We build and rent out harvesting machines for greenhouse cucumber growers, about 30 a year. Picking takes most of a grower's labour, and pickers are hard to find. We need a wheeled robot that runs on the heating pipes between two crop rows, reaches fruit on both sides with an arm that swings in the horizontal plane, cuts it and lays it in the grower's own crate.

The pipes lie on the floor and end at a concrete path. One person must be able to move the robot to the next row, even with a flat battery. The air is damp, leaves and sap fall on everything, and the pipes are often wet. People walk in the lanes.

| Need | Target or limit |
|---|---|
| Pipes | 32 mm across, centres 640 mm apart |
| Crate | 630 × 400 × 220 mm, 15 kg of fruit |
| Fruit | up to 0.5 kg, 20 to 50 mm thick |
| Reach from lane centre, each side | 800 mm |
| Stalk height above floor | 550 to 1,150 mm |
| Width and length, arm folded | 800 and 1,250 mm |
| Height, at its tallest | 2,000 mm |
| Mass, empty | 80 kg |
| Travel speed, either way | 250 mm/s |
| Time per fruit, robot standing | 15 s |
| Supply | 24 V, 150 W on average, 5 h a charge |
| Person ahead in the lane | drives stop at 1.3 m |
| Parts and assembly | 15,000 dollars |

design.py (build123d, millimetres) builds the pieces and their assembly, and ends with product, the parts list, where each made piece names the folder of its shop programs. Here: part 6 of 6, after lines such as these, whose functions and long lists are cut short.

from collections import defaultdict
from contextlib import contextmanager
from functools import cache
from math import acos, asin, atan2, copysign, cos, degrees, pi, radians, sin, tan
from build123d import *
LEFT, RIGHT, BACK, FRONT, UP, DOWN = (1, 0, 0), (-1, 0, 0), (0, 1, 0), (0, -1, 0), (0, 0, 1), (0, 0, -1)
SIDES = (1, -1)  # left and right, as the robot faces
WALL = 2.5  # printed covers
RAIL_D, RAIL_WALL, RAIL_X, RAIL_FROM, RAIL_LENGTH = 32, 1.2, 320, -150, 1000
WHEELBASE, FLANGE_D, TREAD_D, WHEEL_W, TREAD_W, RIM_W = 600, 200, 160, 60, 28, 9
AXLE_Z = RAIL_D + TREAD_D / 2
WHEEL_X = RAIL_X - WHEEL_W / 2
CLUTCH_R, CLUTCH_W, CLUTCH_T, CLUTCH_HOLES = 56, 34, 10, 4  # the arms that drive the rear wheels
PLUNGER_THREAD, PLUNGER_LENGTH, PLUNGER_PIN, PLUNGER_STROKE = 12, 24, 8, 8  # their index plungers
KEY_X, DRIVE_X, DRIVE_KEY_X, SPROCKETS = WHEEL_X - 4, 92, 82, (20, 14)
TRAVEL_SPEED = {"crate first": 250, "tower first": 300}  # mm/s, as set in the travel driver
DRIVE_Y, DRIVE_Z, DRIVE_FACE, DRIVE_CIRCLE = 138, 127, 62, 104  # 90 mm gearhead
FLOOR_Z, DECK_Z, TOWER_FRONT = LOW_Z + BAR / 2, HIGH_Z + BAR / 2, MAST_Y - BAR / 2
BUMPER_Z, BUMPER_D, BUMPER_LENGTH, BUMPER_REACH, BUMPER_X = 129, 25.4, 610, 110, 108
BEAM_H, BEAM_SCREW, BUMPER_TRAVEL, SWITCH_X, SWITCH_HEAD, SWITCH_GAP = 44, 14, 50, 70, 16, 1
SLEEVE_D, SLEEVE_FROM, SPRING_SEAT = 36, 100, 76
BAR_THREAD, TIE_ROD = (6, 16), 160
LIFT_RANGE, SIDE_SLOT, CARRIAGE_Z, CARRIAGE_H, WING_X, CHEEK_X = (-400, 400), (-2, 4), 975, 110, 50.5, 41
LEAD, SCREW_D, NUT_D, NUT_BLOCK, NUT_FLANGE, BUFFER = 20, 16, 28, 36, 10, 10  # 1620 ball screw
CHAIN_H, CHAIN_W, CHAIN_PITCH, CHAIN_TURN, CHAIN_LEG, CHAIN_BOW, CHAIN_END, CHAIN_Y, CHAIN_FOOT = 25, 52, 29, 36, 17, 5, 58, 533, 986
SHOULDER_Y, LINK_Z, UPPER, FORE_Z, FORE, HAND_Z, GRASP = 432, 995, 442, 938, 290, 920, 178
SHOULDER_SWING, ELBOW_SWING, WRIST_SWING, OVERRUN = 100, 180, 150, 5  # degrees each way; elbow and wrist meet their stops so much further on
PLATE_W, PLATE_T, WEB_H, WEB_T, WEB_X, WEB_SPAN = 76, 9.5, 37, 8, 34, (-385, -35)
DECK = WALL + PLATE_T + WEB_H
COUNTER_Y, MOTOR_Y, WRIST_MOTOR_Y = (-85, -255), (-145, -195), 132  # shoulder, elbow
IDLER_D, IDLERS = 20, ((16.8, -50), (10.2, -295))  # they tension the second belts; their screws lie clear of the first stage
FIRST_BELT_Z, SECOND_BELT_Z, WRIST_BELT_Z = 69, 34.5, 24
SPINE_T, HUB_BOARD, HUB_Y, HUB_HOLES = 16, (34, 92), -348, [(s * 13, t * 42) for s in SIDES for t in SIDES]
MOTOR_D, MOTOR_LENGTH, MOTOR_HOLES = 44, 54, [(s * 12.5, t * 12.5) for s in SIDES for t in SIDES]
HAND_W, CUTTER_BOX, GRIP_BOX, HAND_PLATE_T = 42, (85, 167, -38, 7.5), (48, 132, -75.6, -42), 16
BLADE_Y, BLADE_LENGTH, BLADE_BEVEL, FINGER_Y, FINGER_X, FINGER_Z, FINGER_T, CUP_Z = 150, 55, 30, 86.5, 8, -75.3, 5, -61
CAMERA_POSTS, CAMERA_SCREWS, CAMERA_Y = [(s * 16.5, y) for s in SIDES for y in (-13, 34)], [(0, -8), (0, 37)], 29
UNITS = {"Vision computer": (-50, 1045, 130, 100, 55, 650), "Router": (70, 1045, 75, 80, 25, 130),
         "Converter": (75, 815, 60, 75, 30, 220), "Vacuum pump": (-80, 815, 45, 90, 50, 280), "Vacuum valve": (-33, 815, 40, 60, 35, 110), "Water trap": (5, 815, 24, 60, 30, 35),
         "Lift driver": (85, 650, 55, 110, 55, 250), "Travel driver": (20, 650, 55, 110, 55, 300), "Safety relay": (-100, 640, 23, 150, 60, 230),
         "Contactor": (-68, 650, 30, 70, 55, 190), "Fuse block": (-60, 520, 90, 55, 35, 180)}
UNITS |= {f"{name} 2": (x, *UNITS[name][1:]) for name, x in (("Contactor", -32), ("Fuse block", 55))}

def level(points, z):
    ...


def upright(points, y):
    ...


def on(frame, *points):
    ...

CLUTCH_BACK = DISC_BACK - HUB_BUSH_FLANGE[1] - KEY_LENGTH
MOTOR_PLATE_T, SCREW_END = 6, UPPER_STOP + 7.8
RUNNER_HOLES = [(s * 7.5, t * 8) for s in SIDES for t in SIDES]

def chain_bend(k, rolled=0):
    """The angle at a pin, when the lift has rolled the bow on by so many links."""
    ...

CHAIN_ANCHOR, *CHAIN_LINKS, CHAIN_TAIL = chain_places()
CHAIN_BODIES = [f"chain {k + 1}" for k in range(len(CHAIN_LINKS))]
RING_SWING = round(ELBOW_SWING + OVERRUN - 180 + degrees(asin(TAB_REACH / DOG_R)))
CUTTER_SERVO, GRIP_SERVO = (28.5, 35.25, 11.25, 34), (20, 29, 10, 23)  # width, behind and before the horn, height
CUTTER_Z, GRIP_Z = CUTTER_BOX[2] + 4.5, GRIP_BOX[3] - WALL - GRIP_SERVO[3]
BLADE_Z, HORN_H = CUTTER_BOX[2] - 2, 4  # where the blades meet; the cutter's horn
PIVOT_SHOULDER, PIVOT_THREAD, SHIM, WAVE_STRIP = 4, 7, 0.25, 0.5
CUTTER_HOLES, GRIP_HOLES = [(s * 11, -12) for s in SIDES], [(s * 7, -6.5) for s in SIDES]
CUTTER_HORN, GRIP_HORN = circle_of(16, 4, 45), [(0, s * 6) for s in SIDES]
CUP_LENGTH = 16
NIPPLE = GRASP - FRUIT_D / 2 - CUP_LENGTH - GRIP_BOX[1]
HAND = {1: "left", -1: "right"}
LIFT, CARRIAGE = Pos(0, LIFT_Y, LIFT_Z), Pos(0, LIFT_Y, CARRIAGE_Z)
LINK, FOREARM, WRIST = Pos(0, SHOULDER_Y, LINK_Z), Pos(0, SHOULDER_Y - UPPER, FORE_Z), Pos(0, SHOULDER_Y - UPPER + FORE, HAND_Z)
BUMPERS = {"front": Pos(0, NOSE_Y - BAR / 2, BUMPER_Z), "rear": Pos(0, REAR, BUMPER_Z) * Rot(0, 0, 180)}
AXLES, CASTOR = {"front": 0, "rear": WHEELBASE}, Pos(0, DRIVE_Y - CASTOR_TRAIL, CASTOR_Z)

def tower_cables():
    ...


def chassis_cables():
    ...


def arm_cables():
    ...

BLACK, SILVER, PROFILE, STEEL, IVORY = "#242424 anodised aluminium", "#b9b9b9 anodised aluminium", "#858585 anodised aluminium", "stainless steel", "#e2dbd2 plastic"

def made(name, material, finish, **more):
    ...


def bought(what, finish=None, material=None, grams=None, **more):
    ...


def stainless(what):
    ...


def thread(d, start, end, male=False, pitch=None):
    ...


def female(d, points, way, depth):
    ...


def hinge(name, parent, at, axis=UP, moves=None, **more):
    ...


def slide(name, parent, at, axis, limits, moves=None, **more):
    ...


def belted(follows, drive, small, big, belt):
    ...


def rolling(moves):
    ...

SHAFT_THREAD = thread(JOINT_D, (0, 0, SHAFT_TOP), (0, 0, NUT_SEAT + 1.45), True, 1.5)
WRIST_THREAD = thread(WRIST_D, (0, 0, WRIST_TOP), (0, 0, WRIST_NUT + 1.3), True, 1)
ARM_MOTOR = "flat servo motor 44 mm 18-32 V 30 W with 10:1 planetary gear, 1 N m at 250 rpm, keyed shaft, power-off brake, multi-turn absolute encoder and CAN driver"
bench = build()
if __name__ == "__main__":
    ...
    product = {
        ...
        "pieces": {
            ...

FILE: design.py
            "Guide runner": bought("linear ball guide MGN9H, rail 960 with two blocks", STEEL, "stainless steel 420", 26, threads=female(3, upright(RUNNER_HOLES, -10), BACK, 4)),
            "Ball screw": bought("ball screw 1620, ends machined, with nut", STEEL, "hardened shaft steel", 1500, threads=[thread(12, (0, 0, -15), (0, 0, -24), True, 1), *female(6, [(0, 0, SCREW_END)], DOWN, 12)]),
            "Ball nut": bought("ball screw 1620, ends machined, with nut", STEEL, "case-hardening steel 16MnCr5", 200),
            "Coupling": bought("disc coupling 25 x 23, bores 10", "aluminium", "aluminium 6061-T6", 25, threads=female(4, [(-12.5, 0, 4.5), (-12.5, 0, 18.5)], LEFT, 7.5)),
            "Lift motor": bought("closed-loop stepper motor 60 mm 24 V 1 N m, with absolute encoder and power-off brake", "#2a2a2a paint", "aluminium A380", 1280),
            "Lift shaft": bought("closed-loop stepper motor 60 mm 24 V 1 N m, with absolute encoder and power-off brake", STEEL, "steel C45", 19),
            "Buffer": bought("rubber buffer 8 x 10 with M4 stud", "black rubber", "rubber NR", 2, threads=[thread(4, (0, 0, 0), (0, 0, -6), True)]),
            "Foot block": made("Foot block", "aluminium 6061-T6", BLACK),
            "Bearing retainer": made("Bearing retainer", "aluminium 6061-T6", BLACK),
            "Top block": made("Top block", "aluminium 6061-T6", BLACK),
            "Carriage": made("Carriage", "aluminium 6061-T6", BLACK),
            "Nut bracket": made("Nut bracket", "aluminium 6061-T6", BLACK),
            "Cheek": made("Cheek", "aluminium 6061-T6", BLACK),
            "Lower plate": made("Lower plate", "aluminium 6061-T6", BLACK),
            "Upper plate": made("Upper plate", "aluminium 6061-T6", BLACK),
            "Link web": made("Link web", "aluminium 6061-T6", BLACK),
            "Forearm spine": made("Forearm spine", "aluminium 6061-T6", BLACK),
            "Motor plate": made("Motor plate", "aluminium 6061-T6", SILVER),
            "Upright": made("Upright", "aluminium 6061-T6", SILVER),
            "Shelf": made("Shelf", "aluminium 6061-T6", PROFILE),
            "Stop pad": bought("self-adhesive buffer pad 9 x 14 x 3, polyurethane", "black rubber", "TPU", 0.4),
            "Stop ring": made("Stop ring", "stainless steel 304", STEEL),
            "Hand plate": made("Hand plate", "aluminium 6061-T6", PROFILE),
            "Chain anchor": bought("cable chain 25 x 52 R45, 38 links with end brackets", "#101010 plastic", "PA6", 15),
            "Chain link": bought("cable chain 25 x 52 R45, 38 links with end brackets", "#101010 plastic", "PA6", 11),
            "Chain tail": bought("cable chain 25 x 52 R45, 38 links with end brackets", "#101010 plastic", "PA6", 19),
            "Chain guide": made("Chain guide", "aluminium 5052-H32", BLACK),
            "Spacer": bought("spacer 4.3 x 10 x 12", "#303030 anodised aluminium", "aluminium 6061-T6", 2),
            "Motor cover": made("Motor cover", "PA12", IVORY),
            "Elbow cover": made("Elbow cover", "PA12", IVORY),
            "Link tray": made("Link tray", "PA12", IVORY),
            "Forearm hull": made("Forearm hull", "PA12", IVORY),
            "Forearm lid": made("Forearm lid", "PA12", IVORY),
            "Drum lid": made("Drum lid", "PA12", IVORY),
            "Link trough": made("Link trough", "PA12", IVORY),
            "Forearm trough": made("Forearm trough", "PA12", IVORY),
            "Hand housing": made("Hand housing", "PA12", IVORY),
            "Hand cap": made("Hand cap", "PA12", IVORY),
            "Hand sole": made("Hand sole", "PA12", IVORY),
            "Shoulder shaft": made("Shoulder shaft", "stainless steel 303", STEEL, threads=[SHAFT_THREAD]),
            "Elbow shaft": made("Elbow shaft", "stainless steel 303", STEEL, threads=[SHAFT_THREAD]),
            "Wrist shaft": made("Wrist shaft", "stainless steel 303", STEEL, threads=[WRIST_THREAD]),
            "Countershaft": made("Countershaft", "stainless steel 303", STEEL),
            "Joint spacer": made("Joint spacer", "aluminium 6061-T6", "aluminium"),
            "Counter spacer": made("Counter spacer", "aluminium 6061-T6", "aluminium"),
            "Wrist spacer": made("Wrist spacer", "aluminium 6061-T6", "aluminium"),
            "Locknut": bought("self-locking bearing locknut M25 x 1.5", STEEL, "stainless steel 304", 18, threads=[thread(25, (0, 0, 0), (0, 0, 7), False, 1.5)]),
            "Wrist locknut": bought("self-locking bearing locknut M20 x 1", STEEL, "stainless steel 304", 12, threads=[thread(20, (0, 0, 0), (0, 0, 6), False, 1)]),
            "Arm motor": bought(ARM_MOTOR, "black paint", "aluminium A380", 310, threads=female(3, level(MOTOR_HOLES, 0), DOWN, 5)),
            "Arm motor shaft": bought(ARM_MOTOR, STEEL, "stainless steel 303", 9),
            "Hose union": bought("push-in union for 4 mm hose, M8 body", "aluminium", "aluminium 6061-T6", 4, threads=[thread(8, (0, 0, 0), (0, 0, SPINE_T), True)]),
            "Hand camera": bought("stereo depth camera 90 x 25 x 25, USB 5 V", "#1c1c1c paint", "aluminium 6061-T6", 75, threads=female(3, [(x, y - CAMERA_Y, 0) for x, y in CAMERA_SCREWS], UP, 4)),
            "Camera spacer": bought("spacer 3.2 x 6 x 25", "#404040 paint", "aluminium 6061-T6", 1.4),
            "Board spacer": bought("spacer 3.2 x 6 x 5", "white plastic", "PA6", 0.1),
            "Cutter servo": bought("CAN bus servo 9-32 V 4.1 N m with absolute encoder", "black paint", "aluminium 6061-T6", 76, threads=female(2.5, level(CUTTER_HOLES, CUTTER_SERVO[3]), DOWN, 5)),
            "Cutter horn": bought("CAN bus servo 9-32 V 4.1 N m with absolute encoder", "aluminium", "aluminium 6061-T6", 6, threads=female(2, level(CUTTER_HORN, -HORN_H), UP, 3.8)),
            "Grip servo": bought("low-profile CAN bus servo 9-32 V 2.7 N m with absolute encoder", "black paint", "aluminium 6061-T6", 55, threads=female(2, level(GRIP_HOLES, GRIP_SERVO[3]), DOWN, 5)),
            "Grip horn": bought("low-profile CAN bus servo 9-32 V 2.7 N m with absolute encoder", "aluminium", "aluminium 6061-T6", 2, threads=female(2, level(GRIP_HORN, FINGER_Z + FINGER_T - GRIP_Z), UP, 2.6)),
            "Finger left": made("Finger left", "aluminium 7075-T6", PROFILE),
            "Finger right": made("Finger right", "aluminium 7075-T6", PROFILE),
            "Jaw": made("Jaw", "PA12", "#606060 plastic"),
            "Finger pad": made("Finger pad", "rubber NR", "black rubber"),
            "Finger pin": bought("ISO2338 4x14"),
            "Fixed blade": made("Fixed blade", "stainless steel 420", STEEL),
            "Moving blade": made("Moving blade", "stainless steel 420", STEEL),
            "Blade pivot": bought("low-head shoulder screw 5 x 4, M4", STEEL, "stainless steel 303", 2, threads=[thread(4, (0, 0, -PIVOT_SHOULDER), (0, 0, -PIVOT_SHOULDER - PIVOT_THREAD), True)]),
            "Cup nipple": bought("suction cup nipple M6 with 4 mm hose barb", "aluminium", "aluminium 6061-T6", 3, threads=[thread(6, (0, 0, 0), (0, 0, -7), True)]),
            "Nipple insert": bought("INSERT M6x8"),
            "Suction cup": bought("bellows suction cup 15", "dark grey rubber", "silicone", 1),
            "Cucumber": bought("cucumber", "#2f6b2a plastic", "PP", 140, prop=True),  # PP stands for the fruit's flesh
            "Vision computer": bought("vision computer 12 V 25 W, fanless", "#303030 paint", "aluminium A380", UNITS["Vision computer"][5]),
            "Router": bought("LTE router 12 V 5 W, with SMA socket", "dark grey plastic", "PC", UNITS["Router"][5]),
            "Converter": bought("DC-DC converter 24 V to 12 V 60 W", "aluminium", "aluminium A380", UNITS["Converter"][5]),
            "Vacuum pump": bought("diaphragm vacuum pump 24 V 10 W", "grey plastic", "PC", UNITS["Vacuum pump"][5]),
            "Water trap": bought("water trap for vacuum, with bowl and float", "grey plastic", "PC", UNITS["Water trap"][5]),
            "Vacuum valve": bought("vacuum release valve 24 V 2 W with filter and pressure switch", "light grey plastic", "PC", UNITS["Vacuum valve"][5]),
            "Lift driver": bought("stepper driver 24 V 4 A with torque limit and brake output, CAN", "#303030 paint", "aluminium A380", UNITS["Lift driver"][5]),
            "Travel driver": bought("brushless motor driver 24 V 10 A with a speed limit for each direction, brake output and brake release terminal, CAN", "#303030 paint", "aluminium A380", UNITS["Travel driver"][5]),
            "Safety relay": bought("configurable safety relay 24 V, ten two-channel inputs, with monitored reset, timers and four status outputs", "yellow plastic", "PC", UNITS["Safety relay"][5]),
            "Contactor": bought("DC contactor 24 V 30 A with mirror contact", "light grey plastic", "PC", UNITS["Contactor"][5]),
            "Fuse block": bought("blade fuse block 32 V 40 A, four ways, with fuses", "black plastic", "PC", UNITS["Fuse block"][5]),
            "Control board": made("Control board", "FR4", "green plastic"),
            "Hub board": made("Hub board", "FR4", "green plastic"),
            "Stop button": bought("emergency stop switch 22 mm, two NC contacts", "red plastic", "PA6", 50, threads=[thread(22, (0, 0, 0), (0, 0, -12), True, 1)]),
            "Reset button": bought("push button 22 mm 24 V, one NO contact", "blue plastic", "PA6", 30, threads=[thread(22, (0, 0, 0), (0, 0, -12), True, 1)]),
            "Back-off button": bought("hold-to-run push button 22 mm 24 V, two NO contacts", "black plastic", "PA6", 30, threads=[thread(22, (0, 0, 0), (0, 0, -12), True, 1)]),
            "Isolator": bought("battery isolator switch 22 mm 48 V 50 A", "red plastic", "PA6", 50, threads=[thread(22, (0, 0, 0), (0, 0, -12), True, 1)]),
            "Main fuse": bought("panel fuse holder 22 mm with 10 x 38 fuse 25 A DC", "black plastic", "PA6", 50, threads=[thread(22, (0, 0, 0), (0, 0, -12), True, 1)]),
            "Charge fuse": bought("panel fuse holder 22 mm with 10 x 38 fuse 10 A DC", "black plastic", "PA6", 50, threads=[thread(22, (0, 0, 0), (0, 0, -12), True, 1)]),
            "Charge socket": bought("charge socket 22 mm 30 V 10 A", "black plastic", "PA6", 50, threads=[thread(22, (0, 0, 0), (0, 0, -12), True, 1)]),
            "Panel nut": bought("ring nut M22 x 1", "black plastic", "PA6", 2, threads=[thread(22, (0, 0, 0), (0, 0, 5), False, 1)]),
            "Fan": bought("fan 60 x 15, 24 V 1.5 W", "black plastic", "PBT-GF30", 35),
            "Fan guard": bought("wire finger guard for 60 mm fan", STEEL, "stainless steel 304", 9),
            "Gland": bought("GLAND M12"),
            "Gland nut": bought("gland locknut M12 x 1.5", "grey plastic", "PA6", 1, threads=[thread(12, (0, 0, 0), (0, 0, 4), False, 1.5)]),
            "Grommet": bought("split cable grommet 10", "black rubber", "TPE", 0.4),
            "Slot grommet": bought("split oval cable grommet 30 x 14", "black rubber", "TPE", 1),
            "Port plug": bought("blanking grommet 50", "#b4b8b8 rubber", "TPE", 9),
            "Hole plug": bought("blanking grommet 14", "#b4b8b8 rubber", "TPE", 1),
            "Bearing 6004 outer": bought("BEARING 6004 2RS", STEEL, "bearing steel 100Cr6", 47),
            "Bearing 6004 inner": bought("BEARING 6004 2RS", STEEL, "bearing steel 100Cr6", 22),
            "Bearing 6805 outer": bought("BEARING 6805"),
            "Bearing 6805 inner": bought("BEARING 6805"),
            "Bearing 2008 outer": bought("crossed roller bearing 20 x 36 x 8, sealed", STEEL, "bearing steel 100Cr6", 28),
            "Bearing 2008 inner": bought("crossed roller bearing 20 x 36 x 8, sealed", STEEL, "bearing steel 100Cr6", 12),
            "Bearing 6001 outer": bought("BEARING 6001"),
            "Bearing 6001 inner": bought("BEARING 6001"),
            "Bearing 6000 outer": bought("BEARING 6000"),
            "Bearing 6000 inner": bought("BEARING 6000"),
            "Bearing 688 outer": bought("BEARING 688"),
            "Bearing 688 inner": bought("BEARING 688"),
            "Clinch nut M3": stainless("CLINCH M3"),
            "Clinch nut M4": stainless("CLINCH M4"),
            "Slot nut M4": bought("slot nut M4 for slot 6, with spring ball", STEEL, "stainless steel 304", 2, threads=[thread(4, (0, 0, -0.6), (0, 0, -5.2))]),
            "Slot nut M5": bought("slot nut M5 for slot 6, with spring ball", STEEL, "stainless steel 304", 2, threads=[thread(5, (0, 0, -0.6), (0, 0, -5.2))]),
            "Nut M4": stainless("ISO4032 M4"),
            "Lock nut M4": stainless("ISO10511 M4"),
            "Lock nut M6": stainless("ISO7040 M6"),
            "Tie rod": stainless(f"ROD M6x{TIE_ROD}"),
            "Thin nut M12": stainless("ISO4035 M12x1"),
            "Washer M4": stainless("ISO7089 M4"),
            "Washer M5": stainless("ISO7089 M5"),
            "Washer M6": stainless("ISO7089 M6"),
            "Washer M8": stainless("ISO7089 M8"),
            "Wave washer M5": stainless("DIN137 M5"),
            "Pivot shim": bought("shim ring DIN 988 5 x 10 x 0.25", STEEL, "stainless spring steel 301", 0.1),
            "Dowel 3x8": stainless("ISO2338 3x8"),
            "Dowel 4x12": stainless("ISO2338 4x12"),
            "Dowel 6x16": stainless("ISO2338 6x16"),
            "Dowel 6x24": stainless("ISO2338 6x24"),
            "Stop pin": stainless("ISO2338 8x32"),
            "Button screw M3x5": stainless("ISO7380 M3x5"),
            "Button screw M3x6": stainless("ISO7380 M3x6"),
            "Button screw M3x8": stainless("ISO7380 M3x8"),
            "Button screw M3x10": stainless("ISO7380 M3x10"),
            "Button screw M3x12": stainless("ISO7380 M3x12"),
            "Button screw M4x6": stainless("ISO7380 M4x6"),
            "Button screw M4x8": stainless("ISO7380 M4x8"),
            "Button screw M4x10": stainless("ISO7380 M4x10"),
            "Button screw M4x12": stainless("ISO7380 M4x12"),
            "Button screw M4x16": stainless("ISO7380 M4x16"),
            "Button screw M4x20": stainless("ISO7380 M4x20"),
            "Button screw M4x25": stainless("ISO7380 M4x25"),
            "Button screw M5x10": stainless("ISO7380 M5x10"),
            "Button screw M5x12": stainless("ISO7380 M5x12"),
            "Button screw M6x12": stainless("ISO7380 M6x12"),
            "Cap screw M2x3": stainless("ISO4762 M2x3"),
            "Cap screw M2x5": stainless("ISO4762 M2x5"),
            "Cap screw M2x6": stainless("ISO4762 M2x6"),
            "Cap screw M2x8": stainless("ISO4762 M2x8"),
            "Cap screw M2.5x14": stainless("ISO4762 M2.5x14"),
            "Cap screw M3x8": stainless("ISO4762 M3x8"),
            "Cap screw M3x10": stainless("ISO4762 M3x10"),
            "Cap screw M3x12": stainless("ISO4762 M3x12"),
            "Cap screw M3x16": stainless("ISO4762 M3x16"),
            "Cap screw M3x35": stainless("ISO4762 M3x35"),
            "Cap screw M4x12": stainless("ISO4762 M4x12"),
            "Cap screw M4x16": stainless("ISO4762 M4x16"),
            "Cap screw M4x30": stainless("ISO4762 M4x30"),
            "Cap screw M4x45": stainless("ISO4762 M4x45"),
            "Cap screw M5x8": stainless("ISO4762 M5x8"),
            "Cap screw M5x10": stainless("ISO4762 M5x10"),
            "Cap screw M5x16": stainless("ISO4762 M5x16"),
            "Cap screw M5x20": stainless("ISO4762 M5x20"),
            "Cap screw M5x25": stainless("ISO4762 M5x25"),
            "Cap screw M5x45": stainless("ISO4762 M5x45"),
            "Cap screw M6x10": stainless("ISO4762 M6x10"),
            "Cap screw M6x16": stainless("ISO4762 M6x16"),
            "Cap screw M8x16": stainless("ISO4762 M8x16"),
            "Cap screw M8x20": stainless("ISO4762 M8x20"),
            "Cap screw M8x35": stainless("ISO4762 M8x35"),
            "Cap screw M8x70": stainless("ISO4762 M8x70"),
            "Flat screw M4x20": stainless("ISO10642 M4x20"),
            "Flat screw M5x10": stainless("ISO10642 M5x10"),
            "Flat screw M5x30": stainless("ISO10642 M5x30"),
            "Set screw M3x5": stainless("ISO4026 M3x5"),
            "Set screw M4x4": stainless("ISO4026 M4x4"),
            "Set screw M4x6": stainless("ISO4026 M4x6"),
            "Set screw M5x6": stainless("ISO4026 M5x6"),
            "Set screw M5x8": stainless("ISO4026 M5x8"),
            "Tapping screw 2.9x9.5": stainless("TAPPING 2.9x9.5"),
            "Tapping screw 2.9x25": stainless("TAPPING 2.9x25"),
        },
        "bodies": dict(bench.bodies),
        "joins": bench.joins,

        "joints": [
            slide("travel", "rails", (0, 0, RAIL_D), BACK, (RAIL_FROM + 20, RAIL_FROM + RAIL_LENGTH - WHEELBASE - 20), "chassis", lifts_off=True),
            *[hinge(f"{end} axle", "chassis", (0, y, AXLE_Z), LEFT) for end, y in AXLES.items()],
            *[slide(f"{hand} plunger", "rear axle", (s * (WHEEL_X + CLUTCH_BACK), WHEELBASE, AXLE_Z + CLUTCH_R), (-s, 0, 0), (0, PLUNGER_STROKE)) for s, hand in HAND.items()],
            *[hinge(f"rear {hand} wheel", "rear axle", (s * WHEEL_X, WHEELBASE, AXLE_Z), LEFT, after={f"{hand} plunger": PLUNGER_STROKE}, holds_by=[f"Plunger pin-{k + 1}", f"Floor disc-{k + 1}"])
              for k, (s, hand) in enumerate(HAND.items())],
            hinge("castor swivel", "chassis", (0, DRIVE_Y, FLOOR_Z)),
            hinge("castor", "castor swivel", CASTOR.position, LEFT),
            hinge("travel rotor", "chassis", (DRIVE_X, DRIVE_Y, DRIVE_Z), LEFT),
            *[slide(f"{end} bumper", "chassis", frame.position, Plane(frame).y_dir, (0, BUMPER_TRAVEL)) for end, frame in BUMPERS.items()],
            slide("lift", "chassis", CARRIAGE.position, UP, LIFT_RANGE, "carriage"),
            hinge("lift screw", "chassis", LIFT.position),
            *[hinge(CHAIN_BODIES[k], CHAIN_BODIES[k - 1] if k else "chassis", link.position, FRONT, range=[-1 - chain_bend(k), CHAIN_TURN - chain_bend(k)], limp=True) for k, link in enumerate(CHAIN_LINKS)],
            hinge("shoulder", "carriage", LINK.position, moves="upper link", range=[-SHOULDER_SWING, SHOULDER_SWING]),
            hinge("elbow", "upper link", FOREARM.position, moves="forearm", range=[-ELBOW_SWING, ELBOW_SWING]),
            hinge("elbow stop", "upper link", *on(LINK, (0, -UPPER, WALL + PLATE_T)), range=[-RING_SWING, RING_SWING]),
            hinge("wrist", "forearm", WRIST.position, moves="hand", range=[-WRIST_SWING, WRIST_SWING]),
            *[hinge(f"{joint} countershaft", "upper link", *on(LINK, (0, y, SECOND_BELT_Z))) for joint, y in zip(("shoulder", "elbow"), COUNTER_Y)],
            *[hinge(f"{joint} rotor", "upper link", *on(LINK, (0, y, DECK))) for joint, y in zip(("shoulder", "elbow"), MOTOR_Y)],
            *[hinge(f"{joint} idler", "upper link", *on(LINK, (*idler, SECOND_BELT_Z))) for joint, idler in zip(("shoulder", "elbow"), IDLERS)],
            hinge("wrist rotor", "forearm", *on(FOREARM, (0, WRIST_MOTOR_Y, WALL))),
            hinge("grip", "hand", *on(WRIST, (FINGER_X, FINGER_Y, FINGER_Z)), DOWN, "left finger", range=[-4, 9]),  # the pads open from 17 to 58, and stop on the fruit
            hinge("right finger", "hand", *on(WRIST, (-FINGER_X, FINGER_Y, FINGER_Z)), DOWN),
            hinge("cut", "hand", *on(WRIST, (0, BLADE_Y, BLADE_Z)), DOWN, "blade", range=[0, 35]),
        ],
        "loops": [{"between": [CHAIN_BODIES[-1], "carriage"], "at": list(CHAIN_TAIL.position), "axis": list(FRONT)}],
        "stops": [
            {"joint": "lift", "at": LIFT_RANGE[0], "between": ["Carriage-1", "Buffer-1"]},
            {"joint": "lift", "at": LIFT_RANGE[1], "between": ["Ball nut-1", "Buffer-3"]},
            *[{"joint": f"{end} bumper", "at": 0, "between": [f"Bumper yoke-{k + 1}", f"Bumper bush-{2 * k + 1}"]} for k, end in enumerate(BUMPERS)],
            *[{"joint": f"{end} bumper", "at": BUMPER_TRAVEL, "between": [f"Bumper sleeve-{2 * k + 1}", f"Bumper beam-{k + 1}"]} for k, end in enumerate(BUMPERS)],
            *[{"joint": "shoulder", "at": s * SHOULDER_SWING, "between": ["Stop pin-1", f"Stop pad-{k + 1}"]} for k, s in enumerate(SIDES)],
            *[{"joint": "elbow stop", "at": s * RING_SWING, "between": ["Stop ring-1", f"Dowel 6x16-{k + 3}"]} for k, s in enumerate(SIDES)],
        ],
        "followers": [{"joint": "elbow stop", "between": ["Stop ring-1", "Dowel 6x24-1"], "pushed": True}],
        "couples": [
            {"follows": "front axle", "drive": "travel", "between": ["Front wheel-1", "Rail-1"], "friction": True},
            {"follows": "rear axle", "drive": "travel", "between": ["Tyre-1", "Rail-1"], "friction": True},
            belted("travel rotor", "rear axle", "Drive sprocket-1", "Axle sprocket-1", "Travel chain-1"),
            {"follows": "lift screw", "drive": "lift", "ratio": -360 / LEAD, "between": ["Ball screw-1", "Ball nut-1"], "unit": True},
            belted("shoulder countershaft", "shoulder", "Pinion pulley-1", "Joint pulley-1", "Shoulder belt-1"),
            belted("shoulder rotor", "shoulder countershaft", "Motor pulley-1", "Counter pulley-1", "Motor belt-1"),
            belted("elbow countershaft", "elbow", "Pinion pulley-2", "Joint pulley-2", "Elbow belt-1"),
            belted("elbow rotor", "elbow countershaft", "Motor pulley-2", "Counter pulley-2", "Motor belt-2"),
            belted("wrist rotor", "wrist", "Motor pulley-3", "Wrist pulley-1", "Wrist belt-1"),
            {"follows": "right finger", "drive": "grip", "ratio": -1, "between": ["Finger right-1", "Finger left-1"]},
        ],
        # Travel: 10.3 N m at the gearhead, 20:14, tread 160: 175 N, on tyres that carry 410 N and pass 165 N wet. On concrete the same axle drives straight on, by its discs.
        #   With both plungers drawn the rear wheels run free of the braked axle and of each other: the robot is pushed and steered by its handle, with or without power.
        #   Tower first, from 300 mm/s and with a full crate, it stops in 40 of the rear bumper's 50: 2 to trip, 15 in 50 ms, 23 braking.
        #   Crate first the bar leads the crate by 40.7, and from 250 mm/s it stops in 30.4: 2 to trip, 12.5 in 50 ms, 15.9 braking.
        #   The chain is set to 9 of sag; its lower run then clears the wear strip by 5, and lands on it at 16.
        # Lift: 1 N m at rest and 0.6 at 900 rpm, lead 20: 280 and 170 N, for 87 N of arm and payload. Its driver pushes down with no more than that weight.
        # Shoulder and elbow: 1 N m up to 250 rpm through 12:1, held to 10 N m by the current limit; the stretched arm with its payload, 1.7 kg m2,
        #   takes 5.4 N m to reach full speed in 0.5 s, and the brake's 9 N m stop it in 16 degrees. Wrist: 2.7:1. The encoders need no homing.
        # Grip: 8 N a finger, 14 at stall. Cut: 64 N at the stalk, 146 at stall.
        "drives": [
            {"joint": "travel", "by": ["Travel motor-1", "Travel shaft-1"], "rated": 150, "peak": 190, "speed": max(TRAVEL_SPEED.values()), "brake": True},
            {"joint": "lift", "by": ["Lift motor-1", "Lift shaft-1"], "rated": 150, "peak": 250, "speed": 300, "brake": True},
            {"joint": "shoulder", "by": ["Arm motor-1", "Arm motor shaft-1"], "rated": 8, "peak": 10, "speed": 90, "brake": True},
            {"joint": "elbow", "by": ["Arm motor-2", "Arm motor shaft-2"], "rated": 8, "peak": 10, "speed": 120, "brake": True},
            {"joint": "wrist", "by": ["Arm motor-3", "Arm motor shaft-3"], "rated": 1.5, "peak": 2, "speed": 180, "brake": True},
            {"joint": "grip", "by": ["Grip servo-1", "Grip horn-1"], "rated": 1.5, "peak": 2.7, "speed": 120},
            {"joint": "cut", "by": ["Cutter servo-1", "Cutter horn-1"], "rated": 1.8, "peak": 4.1, "speed": 180},
        ],
        "tools": [{"on": "Suction cup-1", "at": on(WRIST, (0, GRASP, CUP_Z))[0], "payload_kg": 0.5}],
        "springs": [{"copy": f"Bumper spring-{2 * k + j + 1}", "from": [f"{end} bumper", *on(frame, (s * BUMPER_X, -SPRING_SEAT, 0))], "to": ["chassis", *on(frame, (s * BUMPER_X, 0, 0))]}
                    for k, (end, frame) in enumerate(BUMPERS.items()) for j, s in enumerate(SIDES)],
        # Each cable is one sheath with all its cores, and is tied down at both brackets of the cable chain; the ties are left off
        # The arm's cables are robot cables for 360 degrees of twist a metre and more. They cross the belt drives in two troughs, and are tied down in the upper link's.
        #   From that tie they lie loose: 430 through the shoulder, and 980 through elbow and wrist, with the loop in the bulge.
        # Charge socket -> 10 A fuse -> battery. All plugs are keyed. The "24 V" rails are the battery's 20 to 29.2 V, and all on them is rated for that.
        # Battery 25.6 V 30 Ah -> 25 A fuse -> isolator (4 mm2) -> first fuse block: 20 A drives (2.5 mm2), 5 A converter, 3 A control board, 1 A safety relay.
        # Drive rail, 24 V 20 A peak, through two contactors in series to the second fuse block:
        #   10 A (1 mm2) -> travel driver -> travel motor, Hall sensors and brake (one hybrid cable);
        #   5 A (1 mm2) -> lift driver -> lift motor (one cable), its encoder and brake (a second);
        #   7.5 A -> trunk (0.75 mm2; its CAN pair goes on from the plug to the control board) -> hub board, with a fuse for each branch
        #   -> shoulder, elbow and wrist motors, 1.5 A each, with their own drivers, brakes and encoders; -> cutter servo -> grip servo, 2.5 A at stall, on one bus cable.
        # Logic rail, 24 V 2 A, always on: control board (3.3 V on board) -> pump, valve, fan, lamps and back-off button; it reads that button, the rail sensor,
        #   pickups, lift limits, vacuum switch and the safety relay's four states (stopped, front bumper, rear bumper, range sensors), and is the CAN master of all drivers.
        # Computer rail, 12 V 5 A, from the converter: vision computer (USB to both cameras, serial to the control board) and router (coax to the antenna on the roof).
        # Stop chain, two channels each: rear and side stop buttons, four bumper switches, the crate switch, which opens when the crate is lifted, and the two range sensors,
        #   which open for anyone in the lane within 1500 of nose or tail (310 of arm, and 0.6 s at 1.6 m/s) -> safety relay -> both contactor coils, watched by their mirror contacts.
        #   When they drop, the drives stop and all five brakes close. Nothing bridges an input, and only the reset button arms the relay again:
        #   it closes once both range sensors have been clear for 5 s, and gives up after 30. The control board then flashes the side lamps for 5 s before it moves anything.
        # Back-off button, held -> travel driver's brake release terminal -> travel brake alone, 0.3 A. The contactors stay open, and the robot is drawn off the obstacle by hand.
        # Air: cup -> hose through the wrist -> union -> 4 mm hose through elbow, shoulder and chain -> water trap -> valve with filter and switch -> pump.
        "cables": tower_cables() + chassis_cables() + arm_cables(),
        "order": bench.order(),  # set screws, locknuts and all screws in what turns go in with locking compound
        "show": rolling([
            (1.6, 4, dict(travel=200, shoulder=30, elbow=-85, wrist=-35, grip=9, cut=35)),  # drive up to the plant and face the fruit
            (0.6, 4, dict(shoulder=45, elbow=-115, wrist=-20)),  # reach, and suck it on
            (0.3, 4, dict(grip=0)),
            (0.3, 4, dict(cut=0)),
            (1.3, -1, dict(shoulder=-60, elbow=-60, wrist=0)),  # swing over the crate
            (0.8, -6, {}),
            (0.3, -6, dict(grip=9)),
            (0.7, -2, dict(grip=0)),
            (1.4, 0, dict(travel=0, shoulder=0, elbow=0)),
        ]),
        "carries": [{"on": ["Crate-1"], "newtons": 150}],
        "stands": False,  # it rides on the pipes, which the greenhouse holds
        "mounted": ["Rail-1", "Rail-2"],
        "spec": {"grams": 62000, "volts": 24, "watts": 150, "run_hours": 5,
                 "flows": [{"of": "air", "bar": 0.6, "in": on(WRIST, (0, GRIP_BOX[1] + NIPPLE + CUP_LENGTH - 2, CUP_Z))[0], "out": on(WRIST, (0, GRIP_BOX[1] - 13, CUP_Z))[0], "bore": 2}]},
    }
